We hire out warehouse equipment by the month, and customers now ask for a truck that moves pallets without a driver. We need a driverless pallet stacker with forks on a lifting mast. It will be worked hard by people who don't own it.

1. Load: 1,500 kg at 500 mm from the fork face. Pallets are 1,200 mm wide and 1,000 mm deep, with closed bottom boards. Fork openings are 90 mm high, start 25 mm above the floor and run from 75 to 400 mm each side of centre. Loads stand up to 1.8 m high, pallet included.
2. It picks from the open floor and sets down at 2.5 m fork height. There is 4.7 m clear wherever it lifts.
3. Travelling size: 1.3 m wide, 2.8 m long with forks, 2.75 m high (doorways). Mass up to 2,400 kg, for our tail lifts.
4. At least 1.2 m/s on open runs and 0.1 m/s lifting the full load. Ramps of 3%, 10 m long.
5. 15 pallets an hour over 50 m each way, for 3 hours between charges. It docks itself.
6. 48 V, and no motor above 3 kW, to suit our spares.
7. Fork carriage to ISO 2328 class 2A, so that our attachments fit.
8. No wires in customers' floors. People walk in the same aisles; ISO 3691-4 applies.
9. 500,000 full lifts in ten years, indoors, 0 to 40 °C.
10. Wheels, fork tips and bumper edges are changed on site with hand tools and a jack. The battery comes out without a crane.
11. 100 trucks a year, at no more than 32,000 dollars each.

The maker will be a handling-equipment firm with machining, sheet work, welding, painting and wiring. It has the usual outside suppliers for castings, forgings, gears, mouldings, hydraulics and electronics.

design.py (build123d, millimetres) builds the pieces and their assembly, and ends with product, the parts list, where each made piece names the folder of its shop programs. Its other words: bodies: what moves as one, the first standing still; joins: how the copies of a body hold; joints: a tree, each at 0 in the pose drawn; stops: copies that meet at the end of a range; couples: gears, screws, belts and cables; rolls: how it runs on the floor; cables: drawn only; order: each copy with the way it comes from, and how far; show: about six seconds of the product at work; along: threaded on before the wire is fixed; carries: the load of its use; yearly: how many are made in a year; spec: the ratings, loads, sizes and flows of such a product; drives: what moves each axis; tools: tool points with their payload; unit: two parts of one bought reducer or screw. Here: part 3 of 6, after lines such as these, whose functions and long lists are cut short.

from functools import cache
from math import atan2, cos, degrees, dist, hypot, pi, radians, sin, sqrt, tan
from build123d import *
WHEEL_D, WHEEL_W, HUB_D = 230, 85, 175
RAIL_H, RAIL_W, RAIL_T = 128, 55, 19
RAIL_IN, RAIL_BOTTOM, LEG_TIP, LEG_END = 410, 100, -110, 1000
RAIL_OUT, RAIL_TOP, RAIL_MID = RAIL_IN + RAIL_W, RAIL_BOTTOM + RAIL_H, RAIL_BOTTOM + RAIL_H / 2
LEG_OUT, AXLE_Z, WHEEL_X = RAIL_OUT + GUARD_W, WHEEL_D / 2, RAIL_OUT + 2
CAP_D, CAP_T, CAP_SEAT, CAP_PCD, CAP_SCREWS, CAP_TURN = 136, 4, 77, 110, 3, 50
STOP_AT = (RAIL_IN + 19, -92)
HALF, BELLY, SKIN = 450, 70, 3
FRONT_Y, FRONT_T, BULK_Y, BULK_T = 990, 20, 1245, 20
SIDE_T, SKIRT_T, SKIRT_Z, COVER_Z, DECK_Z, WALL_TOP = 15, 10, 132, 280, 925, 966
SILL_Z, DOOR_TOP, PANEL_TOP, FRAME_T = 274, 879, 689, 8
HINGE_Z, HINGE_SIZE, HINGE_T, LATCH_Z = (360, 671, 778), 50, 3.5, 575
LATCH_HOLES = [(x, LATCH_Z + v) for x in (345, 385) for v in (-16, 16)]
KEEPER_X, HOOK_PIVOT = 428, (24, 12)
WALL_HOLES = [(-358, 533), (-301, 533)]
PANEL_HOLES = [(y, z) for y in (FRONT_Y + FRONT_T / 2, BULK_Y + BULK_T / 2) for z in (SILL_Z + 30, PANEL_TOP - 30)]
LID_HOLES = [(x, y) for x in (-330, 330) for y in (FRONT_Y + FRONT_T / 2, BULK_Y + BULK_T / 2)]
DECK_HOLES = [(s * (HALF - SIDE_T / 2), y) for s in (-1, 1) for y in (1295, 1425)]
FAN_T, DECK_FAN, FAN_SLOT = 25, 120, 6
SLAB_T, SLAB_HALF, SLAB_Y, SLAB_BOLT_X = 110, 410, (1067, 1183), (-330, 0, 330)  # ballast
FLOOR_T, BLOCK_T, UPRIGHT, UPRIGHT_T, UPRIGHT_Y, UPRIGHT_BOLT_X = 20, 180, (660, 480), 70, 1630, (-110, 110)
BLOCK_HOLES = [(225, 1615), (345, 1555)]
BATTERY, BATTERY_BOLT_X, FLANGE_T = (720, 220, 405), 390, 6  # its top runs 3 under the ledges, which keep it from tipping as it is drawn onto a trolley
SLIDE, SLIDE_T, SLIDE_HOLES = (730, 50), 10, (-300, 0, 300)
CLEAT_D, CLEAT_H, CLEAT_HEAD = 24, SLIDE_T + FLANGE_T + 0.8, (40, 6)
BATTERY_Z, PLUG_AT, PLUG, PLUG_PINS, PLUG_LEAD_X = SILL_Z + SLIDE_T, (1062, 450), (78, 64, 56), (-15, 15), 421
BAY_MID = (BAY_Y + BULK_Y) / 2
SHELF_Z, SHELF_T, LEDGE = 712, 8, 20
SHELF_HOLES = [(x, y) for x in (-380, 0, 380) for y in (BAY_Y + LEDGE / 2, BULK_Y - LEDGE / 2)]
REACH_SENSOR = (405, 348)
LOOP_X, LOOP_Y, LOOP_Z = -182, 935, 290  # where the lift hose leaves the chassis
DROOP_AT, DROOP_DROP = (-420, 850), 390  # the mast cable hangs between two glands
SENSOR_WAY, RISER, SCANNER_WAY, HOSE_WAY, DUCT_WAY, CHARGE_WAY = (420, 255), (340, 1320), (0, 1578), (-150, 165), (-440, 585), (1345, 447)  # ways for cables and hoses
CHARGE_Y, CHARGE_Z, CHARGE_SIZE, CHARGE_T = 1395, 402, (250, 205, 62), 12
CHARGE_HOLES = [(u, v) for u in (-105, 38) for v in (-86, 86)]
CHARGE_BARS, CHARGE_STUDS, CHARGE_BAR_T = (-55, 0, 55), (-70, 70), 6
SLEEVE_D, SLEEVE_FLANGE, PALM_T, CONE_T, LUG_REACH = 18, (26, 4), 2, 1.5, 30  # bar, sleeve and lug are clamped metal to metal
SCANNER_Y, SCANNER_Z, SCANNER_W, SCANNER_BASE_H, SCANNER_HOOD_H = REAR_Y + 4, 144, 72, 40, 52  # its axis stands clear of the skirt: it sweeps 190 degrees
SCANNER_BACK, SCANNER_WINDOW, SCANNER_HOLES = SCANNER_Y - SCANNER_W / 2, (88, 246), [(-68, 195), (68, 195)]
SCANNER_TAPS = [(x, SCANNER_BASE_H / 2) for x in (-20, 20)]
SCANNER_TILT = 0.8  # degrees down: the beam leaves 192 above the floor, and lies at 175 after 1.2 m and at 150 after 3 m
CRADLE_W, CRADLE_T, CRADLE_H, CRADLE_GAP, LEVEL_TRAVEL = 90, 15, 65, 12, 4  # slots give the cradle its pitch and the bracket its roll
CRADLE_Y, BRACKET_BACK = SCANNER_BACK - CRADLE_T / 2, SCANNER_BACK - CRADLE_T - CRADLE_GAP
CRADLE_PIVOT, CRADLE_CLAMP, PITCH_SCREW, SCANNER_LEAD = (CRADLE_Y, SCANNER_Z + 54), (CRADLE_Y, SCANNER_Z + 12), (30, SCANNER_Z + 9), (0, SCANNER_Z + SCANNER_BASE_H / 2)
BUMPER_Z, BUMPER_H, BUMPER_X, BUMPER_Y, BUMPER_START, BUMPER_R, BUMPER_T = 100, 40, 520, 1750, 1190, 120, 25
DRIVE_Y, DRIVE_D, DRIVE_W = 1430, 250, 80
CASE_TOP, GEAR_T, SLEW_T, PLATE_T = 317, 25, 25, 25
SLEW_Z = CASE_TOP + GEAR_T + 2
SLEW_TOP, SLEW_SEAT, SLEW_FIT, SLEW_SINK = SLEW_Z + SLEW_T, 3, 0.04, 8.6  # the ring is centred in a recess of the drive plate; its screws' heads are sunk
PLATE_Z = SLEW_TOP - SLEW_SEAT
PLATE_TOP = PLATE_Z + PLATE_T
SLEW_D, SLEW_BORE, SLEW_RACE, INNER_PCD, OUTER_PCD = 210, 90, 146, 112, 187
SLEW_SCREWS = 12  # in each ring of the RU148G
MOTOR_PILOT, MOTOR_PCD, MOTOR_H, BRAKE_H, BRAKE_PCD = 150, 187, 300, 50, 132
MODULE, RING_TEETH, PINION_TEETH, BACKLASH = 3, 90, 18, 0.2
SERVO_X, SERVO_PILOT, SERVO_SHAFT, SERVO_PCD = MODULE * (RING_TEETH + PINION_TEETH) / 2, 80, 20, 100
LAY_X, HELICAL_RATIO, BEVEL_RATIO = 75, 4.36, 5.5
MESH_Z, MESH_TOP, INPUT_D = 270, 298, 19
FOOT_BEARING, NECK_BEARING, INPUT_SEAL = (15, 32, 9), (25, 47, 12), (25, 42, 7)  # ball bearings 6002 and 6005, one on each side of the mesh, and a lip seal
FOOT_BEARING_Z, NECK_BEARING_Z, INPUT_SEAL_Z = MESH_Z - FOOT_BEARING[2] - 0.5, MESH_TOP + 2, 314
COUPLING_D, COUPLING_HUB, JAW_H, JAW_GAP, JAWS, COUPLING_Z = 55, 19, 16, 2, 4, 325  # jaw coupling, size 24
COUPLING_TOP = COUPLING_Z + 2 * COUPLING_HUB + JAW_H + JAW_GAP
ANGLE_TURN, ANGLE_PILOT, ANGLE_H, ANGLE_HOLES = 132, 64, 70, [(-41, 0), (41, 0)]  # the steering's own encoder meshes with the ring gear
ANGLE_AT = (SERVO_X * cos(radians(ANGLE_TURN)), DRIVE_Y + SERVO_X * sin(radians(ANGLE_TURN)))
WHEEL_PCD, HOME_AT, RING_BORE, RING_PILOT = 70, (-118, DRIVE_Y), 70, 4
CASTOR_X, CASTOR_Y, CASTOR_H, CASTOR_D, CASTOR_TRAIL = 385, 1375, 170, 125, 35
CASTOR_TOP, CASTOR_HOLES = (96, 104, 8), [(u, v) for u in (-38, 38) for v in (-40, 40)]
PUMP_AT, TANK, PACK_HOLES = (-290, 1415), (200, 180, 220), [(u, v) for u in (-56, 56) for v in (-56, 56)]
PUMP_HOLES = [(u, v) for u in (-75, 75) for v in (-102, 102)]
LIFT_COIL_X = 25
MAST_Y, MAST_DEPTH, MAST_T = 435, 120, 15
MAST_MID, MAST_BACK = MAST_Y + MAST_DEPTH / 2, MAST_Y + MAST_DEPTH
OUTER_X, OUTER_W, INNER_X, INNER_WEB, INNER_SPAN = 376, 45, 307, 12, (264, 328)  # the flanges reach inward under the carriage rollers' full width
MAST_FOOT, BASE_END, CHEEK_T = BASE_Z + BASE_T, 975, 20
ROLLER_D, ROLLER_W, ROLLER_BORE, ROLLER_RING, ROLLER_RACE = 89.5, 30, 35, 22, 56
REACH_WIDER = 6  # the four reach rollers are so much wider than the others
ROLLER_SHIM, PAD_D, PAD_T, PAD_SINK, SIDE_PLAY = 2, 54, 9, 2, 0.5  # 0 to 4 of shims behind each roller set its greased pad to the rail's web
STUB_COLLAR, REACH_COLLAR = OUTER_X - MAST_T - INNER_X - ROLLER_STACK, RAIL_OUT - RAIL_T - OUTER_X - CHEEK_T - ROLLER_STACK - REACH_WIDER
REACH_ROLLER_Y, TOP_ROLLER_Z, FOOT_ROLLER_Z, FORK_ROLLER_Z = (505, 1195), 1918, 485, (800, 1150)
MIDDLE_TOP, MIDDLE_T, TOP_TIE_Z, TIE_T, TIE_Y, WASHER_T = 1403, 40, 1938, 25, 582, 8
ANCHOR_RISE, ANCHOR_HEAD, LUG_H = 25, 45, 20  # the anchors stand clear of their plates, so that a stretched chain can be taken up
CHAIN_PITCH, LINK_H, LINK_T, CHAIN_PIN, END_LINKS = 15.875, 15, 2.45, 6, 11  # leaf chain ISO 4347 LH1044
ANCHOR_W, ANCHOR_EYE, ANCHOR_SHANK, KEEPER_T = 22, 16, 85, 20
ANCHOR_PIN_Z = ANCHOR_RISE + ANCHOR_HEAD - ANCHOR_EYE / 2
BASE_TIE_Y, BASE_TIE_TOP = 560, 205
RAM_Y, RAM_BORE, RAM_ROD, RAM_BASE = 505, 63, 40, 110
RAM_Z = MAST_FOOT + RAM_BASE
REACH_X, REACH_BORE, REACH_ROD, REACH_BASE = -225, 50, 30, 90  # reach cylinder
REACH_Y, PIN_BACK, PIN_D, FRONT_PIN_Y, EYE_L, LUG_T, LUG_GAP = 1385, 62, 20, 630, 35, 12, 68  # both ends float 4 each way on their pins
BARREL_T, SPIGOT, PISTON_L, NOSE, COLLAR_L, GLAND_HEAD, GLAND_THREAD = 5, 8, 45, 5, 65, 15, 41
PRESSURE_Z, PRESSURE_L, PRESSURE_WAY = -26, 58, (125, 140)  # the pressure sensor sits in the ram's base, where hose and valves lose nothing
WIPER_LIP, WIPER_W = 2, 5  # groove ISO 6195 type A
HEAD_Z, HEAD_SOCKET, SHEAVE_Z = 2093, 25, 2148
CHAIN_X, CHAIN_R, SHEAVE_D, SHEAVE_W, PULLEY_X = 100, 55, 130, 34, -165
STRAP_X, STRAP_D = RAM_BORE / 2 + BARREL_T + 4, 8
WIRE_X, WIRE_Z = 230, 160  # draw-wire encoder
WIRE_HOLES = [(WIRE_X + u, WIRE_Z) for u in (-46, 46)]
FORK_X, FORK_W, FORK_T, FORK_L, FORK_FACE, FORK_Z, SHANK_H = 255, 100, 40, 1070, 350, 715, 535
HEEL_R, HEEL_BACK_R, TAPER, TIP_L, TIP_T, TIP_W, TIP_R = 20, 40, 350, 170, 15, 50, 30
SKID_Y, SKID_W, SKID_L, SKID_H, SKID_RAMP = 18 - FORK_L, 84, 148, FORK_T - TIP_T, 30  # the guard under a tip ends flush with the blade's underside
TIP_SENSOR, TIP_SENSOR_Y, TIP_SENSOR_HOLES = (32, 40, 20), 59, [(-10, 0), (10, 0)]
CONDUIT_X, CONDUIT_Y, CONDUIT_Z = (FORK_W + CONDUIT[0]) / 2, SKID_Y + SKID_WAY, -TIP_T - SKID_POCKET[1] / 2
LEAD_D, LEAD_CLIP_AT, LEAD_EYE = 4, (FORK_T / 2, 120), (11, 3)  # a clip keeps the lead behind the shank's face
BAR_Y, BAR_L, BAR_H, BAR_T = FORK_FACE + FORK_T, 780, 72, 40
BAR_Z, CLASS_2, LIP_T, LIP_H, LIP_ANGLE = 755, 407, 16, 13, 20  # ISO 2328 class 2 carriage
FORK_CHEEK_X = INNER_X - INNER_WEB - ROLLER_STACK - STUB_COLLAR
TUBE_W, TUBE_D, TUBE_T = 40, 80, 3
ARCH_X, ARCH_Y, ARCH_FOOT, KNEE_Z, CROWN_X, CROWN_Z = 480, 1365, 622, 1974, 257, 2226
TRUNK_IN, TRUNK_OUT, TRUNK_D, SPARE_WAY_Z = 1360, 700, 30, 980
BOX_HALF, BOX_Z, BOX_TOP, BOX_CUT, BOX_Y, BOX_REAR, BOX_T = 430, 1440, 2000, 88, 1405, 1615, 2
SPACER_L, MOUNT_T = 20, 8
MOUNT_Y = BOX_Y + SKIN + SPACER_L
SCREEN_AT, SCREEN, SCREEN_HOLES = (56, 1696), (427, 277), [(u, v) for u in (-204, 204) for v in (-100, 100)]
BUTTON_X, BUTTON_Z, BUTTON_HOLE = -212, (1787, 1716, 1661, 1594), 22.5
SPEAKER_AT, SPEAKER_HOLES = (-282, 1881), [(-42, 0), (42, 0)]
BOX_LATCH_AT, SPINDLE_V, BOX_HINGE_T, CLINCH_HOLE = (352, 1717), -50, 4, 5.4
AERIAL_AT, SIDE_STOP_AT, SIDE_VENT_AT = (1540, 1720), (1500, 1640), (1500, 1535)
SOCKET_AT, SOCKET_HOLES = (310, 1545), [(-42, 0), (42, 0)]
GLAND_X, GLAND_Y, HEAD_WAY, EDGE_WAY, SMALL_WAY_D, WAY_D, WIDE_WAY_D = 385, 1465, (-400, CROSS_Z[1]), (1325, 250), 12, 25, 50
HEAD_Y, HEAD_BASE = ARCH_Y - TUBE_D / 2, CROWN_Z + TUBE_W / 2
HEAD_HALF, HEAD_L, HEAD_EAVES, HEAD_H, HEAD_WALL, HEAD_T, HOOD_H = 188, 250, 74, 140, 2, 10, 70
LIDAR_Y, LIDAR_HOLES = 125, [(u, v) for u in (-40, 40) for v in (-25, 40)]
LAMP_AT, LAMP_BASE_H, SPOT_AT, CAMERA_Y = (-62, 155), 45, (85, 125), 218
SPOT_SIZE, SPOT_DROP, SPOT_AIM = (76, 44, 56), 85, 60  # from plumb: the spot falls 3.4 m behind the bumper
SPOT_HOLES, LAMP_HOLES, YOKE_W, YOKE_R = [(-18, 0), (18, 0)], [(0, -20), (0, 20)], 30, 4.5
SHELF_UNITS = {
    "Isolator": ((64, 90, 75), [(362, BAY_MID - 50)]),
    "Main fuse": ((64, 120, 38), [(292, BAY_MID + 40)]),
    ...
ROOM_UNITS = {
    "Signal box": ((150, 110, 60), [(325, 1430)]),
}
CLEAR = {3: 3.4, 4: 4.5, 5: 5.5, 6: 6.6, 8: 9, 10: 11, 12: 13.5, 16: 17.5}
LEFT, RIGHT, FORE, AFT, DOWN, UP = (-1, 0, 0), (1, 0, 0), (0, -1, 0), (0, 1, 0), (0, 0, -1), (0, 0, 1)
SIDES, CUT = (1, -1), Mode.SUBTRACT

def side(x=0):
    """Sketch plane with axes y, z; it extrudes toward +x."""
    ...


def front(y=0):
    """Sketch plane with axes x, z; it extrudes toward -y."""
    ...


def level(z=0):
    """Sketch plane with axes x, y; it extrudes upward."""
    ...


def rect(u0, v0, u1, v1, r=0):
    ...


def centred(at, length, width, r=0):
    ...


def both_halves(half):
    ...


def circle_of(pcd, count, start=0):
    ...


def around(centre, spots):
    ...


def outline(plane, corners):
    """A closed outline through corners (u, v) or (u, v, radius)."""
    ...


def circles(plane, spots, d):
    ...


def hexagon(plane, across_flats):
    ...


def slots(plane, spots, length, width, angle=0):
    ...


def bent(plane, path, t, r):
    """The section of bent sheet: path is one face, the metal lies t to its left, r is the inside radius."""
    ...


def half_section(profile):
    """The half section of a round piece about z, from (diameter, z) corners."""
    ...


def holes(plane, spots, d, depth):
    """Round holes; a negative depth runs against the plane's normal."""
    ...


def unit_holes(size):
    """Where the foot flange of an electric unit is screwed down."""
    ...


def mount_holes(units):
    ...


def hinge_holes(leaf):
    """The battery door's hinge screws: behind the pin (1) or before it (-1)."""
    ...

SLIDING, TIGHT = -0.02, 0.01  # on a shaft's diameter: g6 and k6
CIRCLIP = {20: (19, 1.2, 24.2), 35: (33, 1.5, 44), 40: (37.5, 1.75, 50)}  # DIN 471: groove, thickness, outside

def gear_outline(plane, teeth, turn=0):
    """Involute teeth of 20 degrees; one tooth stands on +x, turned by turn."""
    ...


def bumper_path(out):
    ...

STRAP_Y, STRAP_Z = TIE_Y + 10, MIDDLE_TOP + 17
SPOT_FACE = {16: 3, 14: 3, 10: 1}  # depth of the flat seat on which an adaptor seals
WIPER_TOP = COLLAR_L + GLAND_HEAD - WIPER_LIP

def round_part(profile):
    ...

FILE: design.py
def split_ring(groove, thick, rim):
    with BuildPart() as clip:
        revolve(half_section(rect(groove, 0, rim, thick)))
        extrude(outline(level(), rect(0, -2, rim, 2)), thick, mode=CUT)
    return clip.part


def circlip(d):
    return split_ring(*CIRCLIP[d])


def grommet(hole):
    return round_part([(hole - 4, -5), (hole + 0.6, -5), (hole + 0.6, 0), (hole + 6, 0), (hole + 6, 2, 1), (hole - 4, 2)])


def guide_tape(bore):
    with BuildPart() as tape:
        revolve(half_section(rect(bore - 3, 6.1, bore - 0.04, 15.9)))
        extrude(outline(level(), rect(0, -1, bore, 1)), 20, mode=CUT)
    return tape.part


def o_ring(bore, cord):
    with BuildPart() as seal:
        Torus((bore + cord) / 2, cord / 2)
    return seal.part


def wiper(rod):
    """Its foot snaps into the gland's groove, and its lip stands out along the rod."""
    foot, top = WIPER_TOP - WIPER_W + 0.1, WIPER_TOP - 0.1
    return round_part([(rod + 2, foot), (rod + 8, foot), (rod + 8, top), (rod + 5, top), (rod + 1, top + 3), (rod - 0.4, top + 3), (rod - 0.4, top + 2), (rod + 2, top)])


def bearing_rings(bore, outside, width):
    race, a, b = bore + 0.4 * (outside - bore), width / 3, 2 * width / 3
    return (round_part([(bore, 0), (race, 0), (race, a), (race + 4, a), (race + 4, b), (race, b), (race, width), (bore, width)]),
            round_part([(outside, 0), (race + 0.1, 0), (race + 0.1, a - 0.05), (race + 4.1, a - 0.05), (race + 4.1, b + 0.05), (race + 0.1, b + 0.05), (race + 0.1, width), (outside, width)]))


def roller_rings(wider=0):
    race, inner, outer = ROLLER_RACE, ROLLER_RING + wider, ROLLER_W + wider
    a, b = 7, inner - 7
    return (round_part([(ROLLER_BORE, 0), (race, 0), (race, a), (race + 4, a), (race + 4, b), (race, b), (race, inner), (ROLLER_BORE, inner)]),
            round_part([(race + 0.1, 0), (ROLLER_D, 0, 1.5), (ROLLER_D, outer, 1.5), (race + 0.1, outer), (race + 0.1, b + 0.05), (race + 4.1, b + 0.05), (race + 4.1, a - 0.05), (race + 0.1, a - 0.05)]))


def make_tyre():
    return round_part([(HUB_D + 6, 0), (WHEEL_D, 0, 6), (WHEEL_D, WHEEL_W, 6), (HUB_D + 6, WHEEL_W)])


def adaptor(m, across_flats, thread):
    with BuildPart() as part:
        extrude(hexagon(level(), across_flats), 8)
        seat = -SPOT_FACE[m]
        revolve(half_section([(0, seat - thread), (m, seat - thread), (m, seat), (across_flats - 0.2, seat), (across_flats - 0.2, 0), (m, 0), (m, 20), (0, 20)]))
        holes(level(20), [(0, 0)], m / 2, seat - thread - 20)
    return part.part


INNER_LEAVES, OUTER_LEAVES = [(-3, 2), (1, 2)], [(-4, 1), (-1, 2), (3, 1)]  # lacing 4 x 4: where each pack of plates starts, and how many it has


def make_chain_anchor():
    with BuildPart() as anchor:
        half, eye, top = ANCHOR_W / 2, ANCHOR_EYE / 2, ANCHOR_RISE + ANCHOR_HEAD
        extrude(outline(side(-half), [(-half, ANCHOR_RISE), (half, ANCHOR_RISE), (eye, ANCHOR_RISE + 15), (eye, top, eye - 0.5), (-eye, top, eye - 0.5), (-eye, ANCHOR_RISE + 15)]), ANCHOR_W)
        extrude(circles(level(ANCHOR_RISE), [(0, 0)], 16), -ANCHOR_SHANK)
        for start, count in INNER_LEAVES:
            extrude(outline(side(start * LINK_T - 0.1), rect(-half, ANCHOR_PIN_Z - 10, half, top)), count * LINK_T + 0.2, mode=CUT)
        holes(side(-half), [(0, ANCHOR_PIN_Z)], CHAIN_PIN, ANCHOR_W)
    return anchor.part


def links(plane, numbers):
    """Waisted link plates, counted upward from the anchor's pin."""
    with BuildSketch(plane) as shape:
        with Locations(*[(0, (k + end) * CHAIN_PITCH) for k in numbers for end in (0, 1)]):
            Circle(LINK_H / 2)
        with Locations(*[(0, (k + 0.5) * CHAIN_PITCH) for k in numbers]):
            Rectangle(LINK_H - 4, CHAIN_PITCH)
    return shape.sketch


def make_chain_end():
    """The links next to an anchor, which never reach the sheave."""
    with BuildPart() as chain:
        extrude(circles(side(-ANCHOR_W / 2), [(0, k * CHAIN_PITCH) for k in range(1, END_LINKS + 1)], CHAIN_PIN), ANCHOR_W)
        for first_link, leaves in enumerate((INNER_LEAVES, OUTER_LEAVES)):
            for start, count in leaves:
                extrude(links(side(start * LINK_T), range(first_link, END_LINKS, 2)), count * LINK_T)
        holes(side(-ANCHOR_W / 2), [(0, 0)], CHAIN_PIN, ANCHOR_W)
    return chain.part


PIN_CLIP_Z = ANCHOR_W + 0.2


def make_anchor_pin():
    d = CHAIN_PIN - 0.04
    return round_part([(0, -2), (9, -2), (9, 0), (d, 0), (d, PIN_CLIP_Z), (5, PIN_CLIP_Z), (5, PIN_CLIP_Z + 0.75), (d, PIN_CLIP_Z + 0.75), (d, PIN_CLIP_Z + 2), (d - 1, PIN_CLIP_Z + 2.5), (0, PIN_CLIP_Z + 2.5)])


def make_anchor_clip():
    with BuildPart() as clip:
        revolve(half_section(rect(5, 0, 11, 0.7)))
        extrude(outline(level(), rect(0, -2.05, 6, 2.05)), 0.7, mode=CUT)
    return clip.part


def make_ram_strap():
    with BuildPart() as strap:
        end = STRAP_Y + 26 - RAM_Y
        with BuildLine() as path:
            Line((STRAP_X, end), (STRAP_X, 0))
            ThreePointArc((STRAP_X, 0), (0, -STRAP_X), (-STRAP_X, 0))
            Line((-STRAP_X, 0), (-STRAP_X, end))
        sweep(circles(front(end), [(STRAP_X, 0)], STRAP_D), path=path.line)
    return strap.part


# Drive unit, bought

DRIVE_Z = DRIVE_D / 2


def across(profile):
    """The half section of a round piece about x, from (diameter, x) corners."""
    return outline(Plane.XY, [(p[1], p[0] / 2, *p[2:]) for p in profile])


def make_gear_case():
    with BuildPart() as case:
        extrude(circles(level(DRIVE_D + 6), [(0, 0)], 150), CASE_TOP - DRIVE_D - 6)
        extrude(circles(level(CASE_TOP), [(0, 0)], RING_BORE - 0.05), RING_PILOT)
        extrude(circles(level(DRIVE_D + 6), [(LAY_X, 0)], 150), 48)
        extrude(outline(level(DRIVE_Z), rect(45, -50, 125, 50, 12)), DRIVE_Z + 6)
        extrude(circles(side(45), [(0, DRIVE_Z)], 172), 80)
        extrude(circles(side(125), [(0, DRIVE_Z)], 90), 14)
        holes(level(MESH_Z - 0.2), [(LAY_X, 0)], 128, MESH_TOP - MESH_Z + 0.4)
        holes(level(FOOT_BEARING_Z), [(0, 0)], FOOT_BEARING[1] - 4, -0.5)
        holes(level(FOOT_BEARING_Z), [(0, 0)], FOOT_BEARING[1], MESH_Z - FOOT_BEARING_Z)
        holes(level(MESH_Z - 0.2), [(0, 0)], INPUT_SEAL[1], COUPLING_Z - MESH_Z)
        holes(level(NECK_BEARING_Z), [(0, 0)], *NECK_BEARING[1:])
        holes(level(190), [(LAY_X, 0)], 30.1, 80)
        holes(side(55), [(0, DRIVE_Z)], 156, 50.2)
        holes(side(45), [(0, DRIVE_Z)], 50.1, 85.2)
        holes(level(CASE_TOP), circle_of(INNER_PCD, SLEW_SCREWS), 8, -16)
    return case.part


def key(d, z, length, hollow=False):
    """A DIN 6885 key, 6 wide, on a shaft of diameter d; hollow: its way in the hub."""
    half, height = (3, 2.8) if hollow else (2.98, 2.4)
    extrude(outline(level(z), rect(0, -half, d / 2 + height, half)), length, mode=CUT if hollow else Mode.ADD)


def make_input_pinion():
    """It runs in the case's own two bearings; the motor gives it nothing but torque."""
    with BuildPart() as pinion:
        foot, neck, top = FOOT_BEARING[0] + TIGHT, NECK_BEARING[0] + TIGHT, COUPLING_Z + COUPLING_HUB - 1
        revolve(half_section([(0, FOOT_BEARING_Z), (foot, FOOT_BEARING_Z), (foot, MESH_Z - 0.5), (20, MESH_Z - 0.5), (20, MESH_Z), (27, MESH_Z), (27, MESH_TOP + 0.5), (30, MESH_TOP + 0.5), (30, NECK_BEARING_Z),
                              (neck, NECK_BEARING_Z), (neck, COUPLING_Z), (INPUT_D, COUPLING_Z, 0.8), (INPUT_D, top - 1), (INPUT_D - 2, top), (0, top)]))
        key(INPUT_D, COUPLING_Z + 1, COUPLING_HUB - 3)
    return pinion.part


def jaws(plane, count):
    """Coupling jaws; they stand a quarter of their pitch off the keyway, so that two like hubs mesh."""
    with BuildSketch(plane) as shape:
        with PolarLocations(0, count, 90 / JAWS):
            Polygon((16, -3), (30, -7), (30, 7), (16, 3), align=None)
        Circle(COUPLING_D / 2, mode=Mode.INTERSECT)
    return shape.sketch


def make_coupling_hub():
    """Its jaws still drive and brake if the spider between them wears away."""
    with BuildPart() as hub:
        bore = INPUT_D - TIGHT
        revolve(half_section([(bore + 2, 0), (COUPLING_D, 0), (COUPLING_D, COUPLING_HUB), (bore, COUPLING_HUB), (bore, 1)]))
        extrude(jaws(level(COUPLING_HUB), JAWS), JAW_H)
        key(INPUT_D, 0, COUPLING_HUB, hollow=True)
    return hub.part


def make_coupling_spider():
    with BuildPart() as spider:
        revolve(half_section(rect(22, JAW_GAP, COUPLING_D - 1, JAW_H)))
        extrude(jaws(level(), 2 * JAWS), JAW_H, mode=CUT)
    return spider.part


def make_lay_gear():
    return round_part([(0, 172), (20, 172), (26, 199), (30, 204), (30, MESH_Z), (122, MESH_Z), (122, MESH_TOP), (0, MESH_TOP)])


def make_crown_shaft():
    with BuildPart() as shaft:
        revolve(across([(0, 3), (40, 3), (40, 15), (100, 15), (100, 32), (50, 32), (50, 55.2), (62, 55.2), (62, 60), (50, 60), (50, 89), (144, 89), (144, 105), (50, 105), (50, 130), (0, 130)]), Axis.X)
        holes(side(15), circle_of(WHEEL_PCD, 5), 10, 17)
    return shaft.part


def make_drive_wheel():
    with BuildPart() as wheel:
        w = DRIVE_W / 2
        revolve(across([(40.1, 3), (170, 3), (180, -w), (DRIVE_D, -w, 8), (DRIVE_D, w, 8), (180, w), (170, 15), (40.1, 15)]), Axis.X)
        holes(side(3), circle_of(WHEEL_PCD, 5), CLEAR[10], 12)
    return wheel.part


def make_slewing_inner():
    with BuildPart() as inner:
        revolve(half_section([(SLEW_BORE, 0), (SLEW_RACE, 0), (SLEW_RACE, 8), (SLEW_RACE + 8, 8), (SLEW_RACE + 8, 17), (SLEW_RACE, 17), (SLEW_RACE, SLEW_T), (SLEW_BORE, SLEW_T)]))
        holes(level(), circle_of(INNER_PCD, SLEW_SCREWS), CLEAR[8], SLEW_T)
        holes(level(SLEW_T), circle_of(INNER_PCD, SLEW_SCREWS), 14, -SLEW_SINK)
    return inner.part


def make_slewing_outer():
    with BuildPart() as outer:
        race = SLEW_RACE + 0.1
        revolve(half_section([(SLEW_D, 0), (race, 0), (race, 7.95), (race + 8, 7.95), (race + 8, 17.05), (race, 17.05), (race, SLEW_T), (SLEW_D - 2, SLEW_T), (SLEW_D, SLEW_T - 1)]))
        holes(level(), circle_of(OUTER_PCD, SLEW_SCREWS), CLEAR[8], SLEW_T)
        holes(level(), circle_of(OUTER_PCD, SLEW_SCREWS), 14, SLEW_SINK)
    return outer.part


def make_motor_stator():
    with BuildPart() as stator:
        pilot, top = MOTOR_PILOT - 0.1, MOTOR_H
        fins = [p for z in range(50, top - 50, 20) for p in ((152, z), (165, z), (165, z + 10), (152, z + 10))]
        revolve(half_section([(25.1, -4), (pilot - 2, -4), (pilot, -3), (pilot, 0), (210, 0), (210, 12), (152, 12), *fins, (152, top), (25.1, top), (25.1, top - 30), (130, top - 30), (130, top - 60), (90, top - 60), (90, 60), (130, 60), (130, 30), (25.1, 30)]))
        extrude(outline(level(150), rect(-40, 70, 40, 110, 6)), 80)
        holes(level(), circle_of(MOTOR_PCD, 4, 45), CLEAR[10], 12)
        holes(level(top), circle_of(BRAKE_PCD, 3), 6, -14)
    return stator.part


def make_motor_rotor():
    with BuildPart() as rotor:
        shoulder, top = COUPLING_TOP - PLATE_TOP, MOTOR_H + BRAKE_H + 30
        foot = shoulder - COUPLING_HUB + 1
        revolve(half_section([(0, foot), (INPUT_D - 2, foot), (INPUT_D, foot + 1), (INPUT_D, shoulder, 0.8), (25, shoulder), (25, 30.2), (32, 30.2), (32, 60), (89, 60), (89, MOTOR_H - 60), (32, MOTOR_H - 60), (32, MOTOR_H - 30.2), (25, MOTOR_H - 30.2), (25, MOTOR_H + 2),
                              (20, MOTOR_H + 2), (20, MOTOR_H + BRAKE_H), (12, MOTOR_H + BRAKE_H), (12, top), (0, top)]))
        key(INPUT_D, foot + 1, COUPLING_HUB - 3)
        key(20, MOTOR_H + 3, 20)
    return rotor.part


def make_brake_body():
    with BuildPart() as body:
        revolve(half_section([(40, 0), (150, 0), (150, BRAKE_H), (40, BRAKE_H), (40, 16.2), (116, 16.2), (116, 5.8), (40, 5.8)]))
        holes(level(), circle_of(BRAKE_PCD, 3), CLEAR[6], BRAKE_H)
        holes(level(BRAKE_H), circle_of(76, 2), 4, -10)
    return body.part


def make_brake_disc():
    with BuildPart() as disc:
        revolve(half_section([(20 - TIGHT, 2), (36, 2), (36, 6), (114, 6), (114, 16), (36, 16), (36, 24), (20 - TIGHT, 24)]))
        key(20, 2, 22, hollow=True)
    return disc.part


def make_encoder_body():
    with BuildPart() as body:
        extrude(slots(level(), [(0, 0)], 88, 58), 3)
        extrude(circles(level(), [(0, 0)], 58), 40)
        holes(level(), [(0, 0)], 24.1, 34)
        holes(level(), circle_of(76, 2), CLEAR[4], 3)
    return body.part


def make_servo_case():
    with BuildPart() as case:
        extrude(outline(level(), centred((0, 0), 95, 95, 6)), 10)
        revolve(half_section([(0, -5), (SERVO_PILOT - 0.1, -5), (SERVO_PILOT - 0.1, 110), (86, 110), (86, 235), (70, 240), (70, 270), (0, 270)]))
        holes(level(-5), [(0, 0)], 25.1, 45.2)
        holes(level(19.8), [(0, 0)], 60.2, 20.4)
        holes(level(), circle_of(SERVO_PCD + 10, 4, 45), CLEAR[8], 10)
    return case.part


PINION_Z = CASE_TOP - 2


def make_servo_output():
    with BuildPart() as shaft:
        end, shoulder = PINION_Z + 1 - PLATE_TOP, PINION_Z + GEAR_T + 4 - PLATE_TOP
        revolve(half_section([(0, end), (SERVO_SHAFT - 0.04, end), (SERVO_SHAFT - 0.04, shoulder), (25, shoulder), (25, 20), (60, 20), (60, 40), (0, 40)]))
        key(SERVO_SHAFT, end + 2, GEAR_T - 1)
        holes(level(end), [(0, 0)], 6, 16)
    return shaft.part


def make_steering_encoder():
    with BuildPart() as case:
        pilot = ANGLE_PILOT - 0.1
        extrude(slots(level(), [(0, 0)], 96, 70), 5)
        revolve(half_section([(0, -PLATE_T), (pilot - 2, -PLATE_T), (pilot, 1 - PLATE_T), (pilot, 0), (58, 0), (58, ANGLE_H, 3), (0, ANGLE_H)]))
        holes(level(-PLATE_T), [(0, 0)], 12.1, PLATE_T)
        holes(level(-0.2), [(0, 0)], 24.2, 10.4)
        holes(level(), ANGLE_HOLES, CLEAR[5], 5)
    return case.part


def make_encoder_pinion():
    with BuildPart() as pinion:
        foot = CASE_TOP + 4 - PLATE_TOP
        extrude(gear_outline(level(foot), PINION_TEETH), GEAR_T - 8)
        revolve(half_section([(0, foot), (12, foot), (12, 0), (24, 0), (24, 10), (0, 10)]))
    return pinion.part


def make_castor_top():  # its springs keep the weight on the drive wheel; they are not drawn
    with BuildPart() as top:
        extrude(outline(level(CASTOR_H), centred((0, 0), *CASTOR_TOP[:2], 8)), -CASTOR_TOP[2])
        revolve(half_section([(0, 134), (44, 134), (44, 138), (24, 138), (24, 148.2), (66, 148.2), (66, CASTOR_H - 8), (0, CASTOR_H - 8)]))
        holes(level(CASTOR_H), CASTOR_HOLES, CLEAR[10], -8)
    return top.part


def make_castor_fork():
    with BuildPart() as fork:
        z = CASTOR_D / 2
        extrude(outline(side(-29), [(-34, 148), (-34, 132), (CASTOR_TRAIL - 18, z - 18, 12), (CASTOR_TRAIL + 18, z - 18, 12), (CASTOR_TRAIL + 18, 100), (34, 132), (34, 148)]), 58)
        extrude(outline(side(-23), rect(-40, 0, 70, 138.2)), 46, mode=CUT)
        extrude(circles(side(-23), [(CASTOR_TRAIL, z)], 20), 46)
        holes(level(148), [(0, 0)], 24.1, -10)
    return fork.part

def make_castor_wheel():
    return round_part([(20.1, -22.8), (40, -22.8), (44, -14), (90, -14), (94, -22), (CASTOR_D, -22, 6), (CASTOR_D, 22, 6), (94, 22), (90, 14), (44, 14), (40, 22.8), (20.1, 22.8)])


# Hydraulic power pack, battery and electric units, bought

def make_oil_tank():
    with BuildPart() as tank:
        length, width, height = TANK
        extrude(outline(level(), centred((0, 0), length, width + 48, 6)), 5)
        extrude(outline(level(), centred((0, 0), length, width, 20)), height)
        extrude(outline(level(5), centred((0, 0), length - 6, width - 6, 17)), height - 17, mode=CUT)
        holes(level(height), [(0, 0)], 90, -12)
        holes(level(height), PACK_HOLES, 6, -12)
        extrude(circles(level(height), [(-82, 0)], 28), 22)
        holes(level(), PUMP_HOLES, CLEAR[8], 5)
    return tank.part


def make_valve_block():
    with BuildPart() as block:
        extrude(outline(level(), centred((0, 0), 130, 130, 4)), 70)
        revolve(half_section([(0, -208), (80, -208), (80, -188), (20, -188), (20, -95), (84, -95), (84, 0), (0, 0)]))  # gear pump and suction filter
        extrude(circles(side(65), [(y, 35) for y in (-42, 0, 42)], 36), 60)  # lowering valve and the two reach coils
        extrude(circles(front(65), [(LIFT_COIL_X, 35)], 36), -60)  # lift valve: shut, it keeps the pump's oil from the ram while the mast reaches
        extrude(circles(front(-65), [(x, 35) for x in (-40, 0, 40)], 20), 14)  # ports
        holes(level(), PACK_HOLES, CLEAR[6], 70)
    return block.part


def make_pressure_sensor():
    with BuildPart() as sensor:
        extrude(hexagon(level(SPOT_FACE[14] + 1), 22), 10)
        revolve(half_section([(0, -11), (14, -11), (14, 0), (21, 0), (21, PRESSURE_L - 20), (12, PRESSURE_L - 20), (12, PRESSURE_L), (0, PRESSURE_L)]))
    return sensor.part


def make_pump_motor():
    with BuildPart() as motor:
        revolve(half_section([(0, 0), (120, 0), (120, 15), (140, 20), (140, 195), (120, 205), (0, 205)]))
        extrude(outline(level(), centred((0, 0), 130, 130, 4)), 10)
        extrude(outline(level(120), rect(60, -30, 95, 30, 4)), 60)
        holes(level(), PACK_HOLES, CLEAR[6], 10)
    return motor.part


def make_battery():
    with BuildPart() as pack:
        length, width, height = BATTERY
        end = length / 2
        extrude(outline(level(), centred((0, 0), 2 * BATTERY_BOLT_X, width, 5)), FLANGE_T)
        holes(level(), [(s * BATTERY_BOLT_X, y - BAY_MID) for s in SIDES for y in SLAB_Y], CLEAT_D + 0.4, FLANGE_T)
        extrude(outline(level(), centred((0, 0), length, width, 8)), height)
        for x in (-end, end - 6):  # lifting eyes
            extrude(outline(side(x), both_halves([(35, height), (25, height + 20, 8)])), 6)
            extrude(slots(side(x), [(0, height + 6)], 36, 12), 6, mode=CUT)
        extrude(bent(front(8), [(end, 110), (end + 60, 110), (end + 60, 250), (end, 250)], 12, 10), 16)  # handle
        extrude(circles(side(end), [(PLUG_AT[0] - BAY_MID + u, PLUG_AT[1] - BATTERY_Z) for u in PLUG_PINS], 12), 18)  # the socket's two shrouded poles
    return pack.part


def make_battery_plug():
    with BuildPart() as plug_body:
        length, width, height = PLUG
        extrude(outline(side(), centred((0, 0), width, height, 6)), length)
        holes(side(), [(u, 0) for u in PLUG_PINS], 11.95, 20)
    return plug_body.part


def make_charge_lug():
    with BuildPart() as cable_lug:
        extrude(slots(level(), [(6, 0)], 26, 14), PALM_T)
        extrude(circles(side(12), [(0, 5)], 9), LUG_REACH - 12)
        holes(level(), [(0, 0)], 6.4, PALM_T)
    return cable_lug.part


def electric_unit(size):
    """A case on a foot flange, with a keyed socket on top."""
    with BuildPart() as unit:
        length, width, height = size
        extrude(outline(level(), centred((0, 0), length, width, 3)), 4)
        extrude(outline(level(), centred((0, 0), length, width - 24, 5)), height - 10)
        extrude(outline(level(height - 10), centred((0, 0), 0.8 * length, 30, 3)), 10)
        holes(level(), unit_holes(size), CLEAR[5], 4)
    return unit.part


def block_unit(length, width, height, spots=(), d=0, depth=0, r=3):
    """A plain case on z = 0, with holes in its underside."""
    with BuildPart() as unit:
        extrude(outline(level(), centred((0, 0), length, width, r)), height)
        if spots:
            holes(level(), spots, d, depth)
    return unit.part


def flanged_unit(flange, body, spots, m):
    with BuildPart() as unit:
        extrude(outline(level(), centred((0, 0), *flange[:2], 3)), flange[2])
        extrude(outline(level(), centred((0, 0), *body[:2], 3)), body[2])
        holes(level(), spots, CLEAR[m], flange[2])
    return unit.part


def make_reach_sensor():
    with BuildPart() as sensor:
        add(flanged_unit((42, 98, 4), (42, 70, 55), [(0, -42), (0, 42)], 5))
        extrude(circles(side(21), [(26, 44), (-24, 14)], 8), 2)
        extrude(circles(front(-35), [(SENSOR_WAY[0] - REACH_SENSOR[0], 35)], 11), 34)
    return sensor.part


def make_lead_clip():
    with BuildPart() as clip:
        reach, height = LEAD_EYE
        extrude(outline(level(), [(-6, -6, 4), (reach, -6), (reach, 6), (-6, 6, 4)]), 1)
        extrude(circles(front(6), [LEAD_EYE], 2 * height - 0.1), 12)
        holes(front(6), [LEAD_EYE], LEAD_D + 0.1, 12)
        holes(level(), [(0, 0)], CLEAR[5], 1)
    return clip.part


def make_wire_encoder():
    with BuildPart() as unit:
        add(flanged_unit((104, 80, 4), (78, 80, 60), [(x - WIRE_X, 0) for x, _ in WIRE_HOLES], 5))
        extrude(outline(side(-8), [(40, 5), (48, 5), (48, -11), (62, -11), (62, 25), (40, 25)]), 16)
    return unit.part


def hinge(length, width, thick, spots, m):
    """The fixed leaf with the pin, and the door's leaf."""
    pin, end, middle, half = (0, thick + 2), front(length / 2), front(length / 6), length / 2
    with BuildPart() as fixed:
        extrude(outline(level(), [(-width / 2, -half, 4), (-0.5, -half), (-0.5, half), (-width / 2, half, 4)]), thick)
        extrude(circles(end, [pin], 9), length)
        holes(middle.offset(-0.1), [pin], 9.4, length / 3 + 0.2)
        extrude(circles(end, [pin], 4), length)
        holes(level(), [h for h in spots if h[0] < 0], CLEAR[m], thick)
    with BuildPart() as leaf:
        extrude(outline(level(), [(width / 2, -half, 4), (width / 2, half, 4), (0.5, half), (0.5, -half)]), thick)
        holes(end, [pin], 9.4, length)
        extrude(circles(middle, [pin], 9), length / 3)
        extrude(outline(middle, rect(0.5, 0, 6, thick)), length / 3)
        holes(end, [pin], 4.1, length)
        holes(level(), [h for h in spots if h[0] > 0], CLEAR[m], thick)
    return fixed.part, leaf.part


def make_toggle_latch():
    """Along x from the middle of its base."""
    with BuildPart() as latch:
        u, w = HOOK_PIVOT
        extrude(outline(level(), centred((0, 0), 56, 44, 4)), 2.5)
        extrude(outline(front(9), [(-28, 0), (28, 0), (28, 14), (10, 24, 5), (-62, 24), (-62, 18), (-28, 14)]), 18)
        extrude(outline(front(4.6), rect(u - 4, w - 4, 30, 30)), 9.2, mode=CUT)
        extrude(circles(front(5), [HOOK_PIVOT], 4), 10)
        holes(level(), [(x - LATCH_X, z - LATCH_Z) for x, z in LATCH_HOLES], CLEAR[5], 2.5)
    return latch.part


LATCH_X = (LATCH_HOLES[0][0] + LATCH_HOLES[-1][0]) / 2


def make_latch_hook():
    """It is cranked over the door's keeper, and its peg draws that toward the latch."""
    with BuildPart() as hook:
        (u, w), reach, half = HOOK_PIVOT, KEEPER_X - LATCH_X, 3.98
        extrude(slots(front(4.5), [(u + 6, w)], 12 + 2 * half, 2 * half), 9)
        extrude(outline(front(4.5), [(u + 8, w - half), (u + 13, w - half), (u + 21, w + 4), (reach + 5, w + 4), (reach + 5, w + 12, 4), (u + 17, w + 12), (u + 8, w + half)]), 9)
        extrude(circles(level(w - 4), [(reach, 0)], 8), 10)
        holes(front(5), [HOOK_PIVOT], 4.1, 10)
    return hook.part


def make_latch_grip():
    with BuildPart() as grip:
        extrude(outline(level(16), [(-62, -10), (-62, 10), (-140, 12, 8), (-140, -12, 8)]), 10)
    return grip.part


def make_rear_edge():
    with BuildPart() as edge:
        extrude(bent(level(), bumper_path(35), 35, BUMPER_R), BUMPER_H - 2)
        outer = edge.faces().sort_by(Axis.Y)[-1].edges().filter_by(Axis.X)
        fillet([e for e in edge.edges() if e in outer], 12)
    return edge.part


def make_leg_edge():
    with BuildPart() as edge:
        extrude(outline(front(420), [(0, 0), (20, 0, 8), (20, 30, 8), (0, 30)]), 840)
    return edge.part


def make_scanner_base():
    with BuildPart() as base:
        half = SCANNER_W / 2
        extrude(outline(level(), both_halves([(half, -half, 4), (half, half, half - 2)])), SCANNER_BASE_H)
        holes(front(-half), SCANNER_TAPS, 4, -10)
    return base.part


def make_screen():
    with BuildPart() as screen:
        extrude(outline(level(), centred((0, 0), *SCREEN, 5)), 8)
        extrude(outline(level(), centred((0, 0), SCREEN[0] - 42, SCREEN[1] - 26, 3)), -45)
        extrude(outline(level(8), centred((0, 0), SCREEN[0] - 66, SCREEN[1] - 66)), -1.5, mode=CUT)
        holes(level(), SCREEN_HOLES, 4, 6)
    return screen.part


def panel_device(head):
    """A head on a threaded neck that passes a panel."""
    return round_part([(0, -16), (22, -16), (22, 0), *head, (0, head[-1][1])])


def make_contact_block():
    with BuildPart() as block:
        extrude(outline(level(), centred((0, 0), 30, 36, 3)), 42)
        holes(level(), [(0, 0)], 22, 20)
    return block.part


def make_aerial():
    with BuildPart() as aerial:
        revolve(half_section([(0, -12), (10, -12), (10, 0), (16, 0), (16, 8), (10, 8), (10, 34), (0, 34)]))
        extrude(circles(front(-7), [(0, 30)], 12), -200)
    return aerial.part


def cable_gland(m, cable_d):
    with BuildPart() as body:
        extrude(hexagon(level(), m + 5), 6)
        revolve(half_section([(0, -10), (m, -10), (m, 6), (m + 3, 6), (m + 3, 20), (m - 3, 26), (0, 26)]))
        holes(level(-10), [(0, 0)], cable_d + 0.1, 36)
    return body.part


def make_box_latch():
    with BuildPart() as latch:
        extrude(outline(level(), centred((0, 0), 30, 152, 10)), 7)
        extrude(outline(level(7), centred((0, 15), 16, 100, 6)), 2)
        extrude(outline(level(), centred((0, 0), 21, 118, 3)), -14)
        extrude(outline(level(-14), rect(-10.5, SPINDLE_V + 10, -3, SPINDLE_V + 14)), -4)  # it stops the cam both ways
        holes(level(7), [(0, SPINDLE_V)], 12.1, -21)
        holes(level(-3.9), [(0, SPINDLE_V)], 14.1, -4.2)
        holes(level(), [(0, -68), (0, 68)], 4, 5.5)
    return latch.part


def make_latch_spindle():
    with BuildPart() as spindle:
        revolve(half_section([(0, -14.1), (12, -14.1), (12, -8), (14, -8), (14, -4), (12, -4), (12, 7.1), (18, 7.1), (18, 10), (0, 10)]))
        extrude(outline(level(-14.1), centred((0, 0), 8, 8)), -3.9)
        extrude(slots(level(10), [(0, 0)], 10, 2), -2, mode=CUT)
    return spindle.part


def make_latch_cam():
    with BuildPart() as cam:
        pad = -2 * BOX_T
        extrude(outline(front(10), [(0, -18), (0, -14.1), (-20, -14.1), (-30, pad), (-48, pad), (-48, pad - 4), (-32, pad - 4), (-22, -18)]), 20)
        extrude(circles(level(-18), [(0, 0)], 19.6), 3.9)
        extrude(outline(level(-18), rect(0, -3, 14, 3)), 3.9)
        extrude(outline(level(-14), centred((0, 0), 7.94, 7.94)), -4, mode=CUT)
    return cam.part


def make_speaker():
    with BuildPart() as speaker:
        extrude(slots(level(), [(0, 0)], 98, 72), 4)
        revolve(half_section([(0, 4), (70, 4), (44, 22), (44, 34), (0, 34)]))
        revolve(half_section([(0, 0), (66, 0), (20, 14), (0, 14)]), mode=CUT)
        holes(level(), SPEAKER_HOLES, 4, 4)
    return speaker.part


def make_fan(size, spots):
    with BuildPart() as fan:
        add(block_unit(size, size, FAN_T, spots, 4, FAN_T, 4))
        revolve(half_section(rect(34, 0, size - 4, FAN_T)), mode=CUT)
        for angle in (0, 90):
            extrude(slots(level(), [(0, 0)], size - 2, 5, angle), 3)
    return fan.part


def make_socket_plate():
    with BuildPart() as plate:
        extrude(outline(level(), centred((0, 0), 98, 54, 4)), 4)
        extrude(outline(level(), centred((0, 0), 64, 38, 3)), -28)
        extrude(outline(level(4), centred((0, 0), 50, 20, 1)), -10, mode=CUT)
        holes(level(), SOCKET_HOLES, CLEAR[4], 4)
    return plate.part


def make_lidar_base():
    with BuildPart() as base:
        add(block_unit(100, 100, 106, LIDAR_HOLES, 6, 12, 8))
        extrude(circles(level(HEAD_H + 4 - HEAD_T), [(0, 0)], 92), -30)
    return base.part


def make_camera():
    with BuildPart() as camera:
        add(block_unit(36, 24, 108, [(-10, 0), (10, 0)], 4, 10))
        extrude(circles(front(12), [(0, 45), (0, 88)], 24), -2)
    return camera.part


def make_lamp_base():
    with BuildPart() as base:
        revolve(half_section([(0, 0), (76, 0), (76, 6, 2), (48, 12, 4), (48, LAMP_BASE_H), (0, LAMP_BASE_H)]))
        holes(level(), LAMP_HOLES, 4, 12)
    return base.part


def make_signal_lamp():
    return round_part([(0, 0), (54, 0), (54, 55, 20), (0, 55)])


def make_spot_lamp():
    """It shines along z, and its pivot lies on x."""
    with BuildPart() as lamp:
        width, height, depth = SPOT_SIZE
        extrude(outline(level(-depth / 2), centred((0, 0), width, height, 6)), depth)
        for s in SIDES:
            holes(side(s * width / 2), [(0, 0)], 6, -s * 12)
    return lamp.part


# Placing

def at(point, way=UP, x_way=None):
    """A place whose z axis points along way."""
    return Location(Plane(point, x_dir=x_way or (FORE if abs(way[0]) > 0.5 else RIGHT), z_dir=way))


def on_level(z, spots, way=UP):
    return [((x, y, z), way) for x, y in spots]


def on_front(y, spots, way=FORE):
    return [((x, y, z), way) for x, z in spots]


def on_side(x, spots, way=None):
    return [((x, y, z), way or (RIGHT if x > 0 else LEFT)) for y, z in spots]


def on_both(x, spots, inward=False):
    return [row for s in SIDES for row in on_side(s * x, spots, (-s if inward else s, 0, 0))]


def put_on(rows, piece):
    return [at(point, way) * piece for point, way in rows]


def moved(rows, distance):
    return [(tuple(p + distance * w for p, w in zip(point, way)), way) for point, way in rows]


DRIVE_AT, SERVO_AT, BRAKE_Z = (0, DRIVE_Y), (SERVO_X, DRIVE_Y), PLATE_TOP + MOTOR_H
SHELF_TOP, UNIT_Y, DOOR_IN, HEAD_TOP = SHELF_Z + SHELF_T, MOUNT_Y + MOUNT_T, BOX_REAR - BOX_T, HEAD_BASE + HEAD_T
CHARGE_X = -HALF - CHARGE_SIZE[2]
HEAD_AT, REAR_PIN_Y = (0, HEAD_Y), REACH_Y + PIN_BACK
WHEELS = on_both(WHEEL_X, [(0, AXLE_Z)])
REACH_STUBS = on_both(OUTER_X + CHEEK_T, [(y, RAIL_MID) for y in REACH_ROLLER_Y])
TOP_STUBS = on_both(OUTER_X - MAST_T, [(MAST_MID, TOP_ROLLER_Z)], inward=True)
FOOT_STUBS = on_both(INNER_X, [(MAST_MID, FOOT_ROLLER_Z)])
FORK_STUBS = on_both(FORK_CHEEK_X, [(MAST_MID, z) for z in FORK_ROLLER_Z])
SEATS = moved(REACH_STUBS, REACH_COLLAR) + moved(TOP_STUBS + FOOT_STUBS + FORK_STUBS, STUB_COLLAR)
ROLLERS = moved(SEATS, ROLLER_SHIM)
PADS = moved(ROLLERS[:4], ROLLER_RING + REACH_WIDER) + moved(ROLLERS[4:], ROLLER_RING)
SHEAVES = [((x, RAM_Y, SHEAVE_Z), LEFT if x > 0 else RIGHT) for x in (CHAIN_X, -CHAIN_X, PULLEY_X)]
PINS = [((REACH_X + LUG_GAP / 2 + LUG_T, y, RAIL_MID), LEFT) for y in (REAR_PIN_Y, FRONT_PIN_Y)]
ANCHORS = on_level(MIDDLE_TOP, [(s * CHAIN_X, RAM_Y + CHAIN_R) for s in SIDES]) + on_level(BAR_Z + BAR_H, [(s * CHAIN_X, RAM_Y - CHAIN_R) for s in SIDES])
ANCHOR_NUTS = [(point, DOWN) for point, _ in moved(ANCHORS[:2], -MIDDLE_T) + moved(ANCHORS[2:], -LUG_H)]
ANCHOR_PINS = [((x - ANCHOR_W / 2, y, z), RIGHT) for (x, y, z), _ in moved(ANCHORS, ANCHOR_PIN_Z)]
STOPS = on_front(BOX_REAR, [(BUTTON_X, BUTTON_Z[0])], AFT) + on_both(BOX_HALF, [SIDE_STOP_AT])
SELECTORS, STARTS = on_front(BOX_REAR, [(BUTTON_X, z) for z in BUTTON_Z[1:3]], AFT), on_front(BOX_REAR, [(BUTTON_X, BUTTON_Z[3])], AFT)
LAMP = on_level(HEAD_BASE, around(HEAD_AT, [LAMP_AT]), DOWN)
GLANDS = on_level(BOX_Z, [(s * GLAND_X, GLAND_Y) for s in SIDES], DOWN)
AERIALS = on_both(BOX_HALF, [AERIAL_AT])
CHARGE_SCREWS = on_side(CHARGE_X - CHARGE_T, around((CHARGE_Y, CHARGE_Z), CHARGE_HOLES))
GROMMETS = on_both(ARCH_X - TUBE_W / 2, [(ARCH_Y, TRUNK_IN)], inward=True) + on_front(MAST_BACK, [DUCT_WAY], AFT) + on_front(BASE_TIE_Y + CHEEK_T, [HOSE_WAY], AFT) + on_level(LOOP_Z + 5, [(LOOP_X, LOOP_Y)])
GROMMETS += on_side(-HALF, [EDGE_WAY]) + on_both(ARCH_X - TUBE_W / 2, [(ARCH_Y, SPARE_WAY_Z)], inward=True) + on_front(BASE_TIE_Y + CHEEK_T, [PRESSURE_WAY], AFT)
GROMMETS += on_front(BRACKET_BACK - SKIN, [SCANNER_LEAD]) + on_front(BOX_Y + SKIN, [HEAD_WAY], AFT)
DROOP_GLANDS = on_front(FRONT_Y, [DROOP_AT]) + on_front(MAST_BACK, [DROOP_AT], AFT)
BAR_STUDS = on_side(CHARGE_X - CHARGE_T - CHARGE_BAR_T, [(CHARGE_Y + u, CHARGE_Z + v) for u in CHARGE_STUDS for v in CHARGE_BARS])
SLEEVES = [(point, RIGHT) for point, _ in moved(BAR_STUDS, -CHARGE_BAR_T)]
SLEEVE_ENDS = moved(SLEEVES, CHARGE_T + SLEEVE_FLANGE[1])
CONES = SLEEVE_ENDS[:3] + moved(SLEEVE_ENDS[3:], PALM_T)  # the rear studs carry the lugs
LUG_PLACES = [at(point, way, (0, CHARGE_WAY[0] + 45 - point[1], CHARGE_WAY[1] + v / 6 - point[2])) for (point, way), v in zip(SLEEVE_ENDS[3:], CHARGE_BARS)]
CLEATS = on_level(SILL_Z, [(s * BATTERY_BOLT_X, y) for s in SIDES for y in SLAB_Y])
SPOT_PIVOT, SPOT_BEAM = (SPOT_AT[0], HEAD_Y + SPOT_AT[1], HEAD_BASE - SPOT_DROP), (0, sin(radians(SPOT_AIM)), -cos(radians(SPOT_AIM)))
VALVE_Z = PLATE_TOP + TANK[2] + 35
PRESSURE_AT = (RAM_BORE / 2 + BARREL_T - SPOT_FACE[14], RAM_Y, RAM_Z + PRESSURE_Z)
SKIDS, SKID_Z = [(s * FORK_X, FORK_FACE + SKID_Y) for s in SIDES], FORK_Z - TIP_T
TIP_SENSORS = [(x, y + TIP_SENSOR_Y) for x, y in SKIDS]
ELBOWS = on_both(FORK_X - CONDUIT_X, [(FORK_FACE + CONDUIT_Y, FORK_Z + CONDUIT_Z)])
LEAD_CLIPS = on_both(FORK_X - FORK_W / 2, around((FORK_FACE, FORK_Z), [LEAD_CLIP_AT]), inward=True)
AIM = Pos(0, *CRADLE_PIVOT) * Rot(X=-SCANNER_TILT) * Pos(0, *CRADLE_PIVOT).inverse()
PITCH_TIP = (AIM * Pos(0, SCANNER_BACK - CRADLE_T, PITCH_SCREW[1] - 2)).position.Y
SPINDLE_AT = (BOX_LATCH_AT[0], BOX_REAR, BOX_LATCH_AT[1] + SPINDLE_V)


def behind(rows, thickness):
    return [(point, tuple(-w for w in way)) for point, way in moved(rows, -thickness)]


def aimed(rows):
    """Places on the scanner's cradle, as it is tilted."""
    return [(tuple((AIM * Pos(point)).position), tuple(Vector(way).rotate(Axis.X, -SCANNER_TILT))) for point, way in rows]


# Screws are class 10.9; they, the nuts and the rod eye are set with thread locker.
SCREWS = {  # name: standard, and where each head bears
    "Rail stop": ("ISO4017 M10x16", on_level(RAIL_BOTTOM + RAIL_T, [(s * STOP_AT[0], STOP_AT[1]) for s in SIDES])),
    "Slab screw": ("ISO4017 M12x40", on_level(BELLY, [(x, y) for x in SLAB_BOLT_X for y in SLAB_Y], DOWN)),
    "Block screw": ("ISO4762 M16x200", on_level(PLATE_Z - BLOCK_T, [(s * x, y) for s in SIDES for x, y in BLOCK_HOLES], DOWN)),
    "Rear ballast screw": ("ISO4762 M16x50", on_level(PLATE_Z, [(x, UPRIGHT_Y) for x in UPRIGHT_BOLT_X], DOWN)),
    "Cap screw": ("ISO7380 M6x12", [(tuple((at(*w) * Pos(u, v, CAP_SEAT + CAP_T)).position), w[1]) for w in WHEELS for u, v in circle_of(CAP_PCD, CAP_SCREWS, CAP_TURN)]),
    "Castor screw": ("ISO4762 M10x30", on_level(CASTOR_H - CASTOR_TOP[2], [h for s in SIDES for h in around((s * CASTOR_X, CASTOR_Y), CASTOR_HOLES)], DOWN)),
    "Outer ring screw": ("ISO4762 M8x35", on_level(SLEW_Z + SLEW_SINK, around(DRIVE_AT, circle_of(OUTER_PCD, SLEW_SCREWS)), DOWN)),
    "Inner ring screw": ("ISO4762 M8x55", on_level(SLEW_TOP - SLEW_SINK, around(DRIVE_AT, circle_of(INNER_PCD, SLEW_SCREWS)))),
    "Wheel screw": ("ISO4762 M10x25", on_side(3, around((DRIVE_Y, DRIVE_Z), circle_of(WHEEL_PCD, 5)), LEFT)),
    "Motor screw": ("ISO4762 M10x30", on_level(PLATE_TOP + 12, around(DRIVE_AT, circle_of(MOTOR_PCD, 4, 45)))),
    "Brake screw": ("ISO4762 M6x60", on_level(BRAKE_Z + BRAKE_H, around(DRIVE_AT, circle_of(BRAKE_PCD, 3)))),
    "Encoder screw": ("ISO4762 M4x10", on_level(BRAKE_Z + BRAKE_H + 3, around(DRIVE_AT, circle_of(76, 2)))),
    "Servo screw": ("ISO4762 M8x25", on_level(PLATE_TOP + 10, around(SERVO_AT, circle_of(SERVO_PCD + 10, 4, 45)))),
    "Pinion screw": ("ISO4762 M6x16", on_level(PINION_Z - 2, [SERVO_AT], DOWN)),
    "Steering encoder screw": ("ISO4762 M5x12", on_level(PLATE_TOP + 5, around(ANGLE_AT, ANGLE_HOLES))),
    "Pump screw": ("ISO4762 M8x20", on_level(PLATE_TOP + 5, around(PUMP_AT, PUMP_HOLES))),
    "Pack screw": ("ISO4762 M6x90", on_level(PLATE_TOP + TANK[2] + 80, around(PUMP_AT, PACK_HOLES))),
    "Signal box screw": ("ISO4762 M5x12", on_level(PLATE_TOP + 4, mount_holes(ROOM_UNITS))),
    "Slide screw": ("ISO10642 M6x20", on_level(BATTERY_Z - 1, [(x, y) for x in SLIDE_HOLES for y in SLAB_Y])),
    "Battery screw": ("ISO4762 M10x40", moved(CLEATS, CLEAT_H + CLEAT_HEAD[1])),
    "Shelf screw": ("ISO4762 M6x20", on_level(SHELF_TOP, SHELF_HOLES)),
    "Shelf unit screw": ("ISO4762 M5x12", on_level(SHELF_TOP + 4, mount_holes(SHELF_UNITS))),
    "Door hinge screw": ("ISO7380 M5x12", on_side(HALF + HINGE_T, hinge_holes(1))),
    "Door screw": ("ISO7380 M5x12", on_side(HALF + HINGE_T, hinge_holes(-1))),
    "Latch screw": ("ISO7380 M5x10", on_front(FRONT_Y - 2.5, LATCH_HOLES)),
    "Wall screw": ("ISO7380 M8x12", on_front(FRONT_Y, WALL_HOLES)),
    "Reach sensor screw": ("ISO4762 M5x12", on_front(FRONT_Y - 4, around(REACH_SENSOR, [(0, -42), (0, 42)]))),
    "Panel screw": ("ISO7380 M5x12", on_side(-HALF, PANEL_HOLES)),
    "Lid screw": ("ISO7380 M6x12", on_level(WALL_TOP + BOX_T, LID_HOLES)),
    "Deck screw": ("ISO7380 M6x12", on_level(DECK_Z + SKIN, DECK_HOLES)),
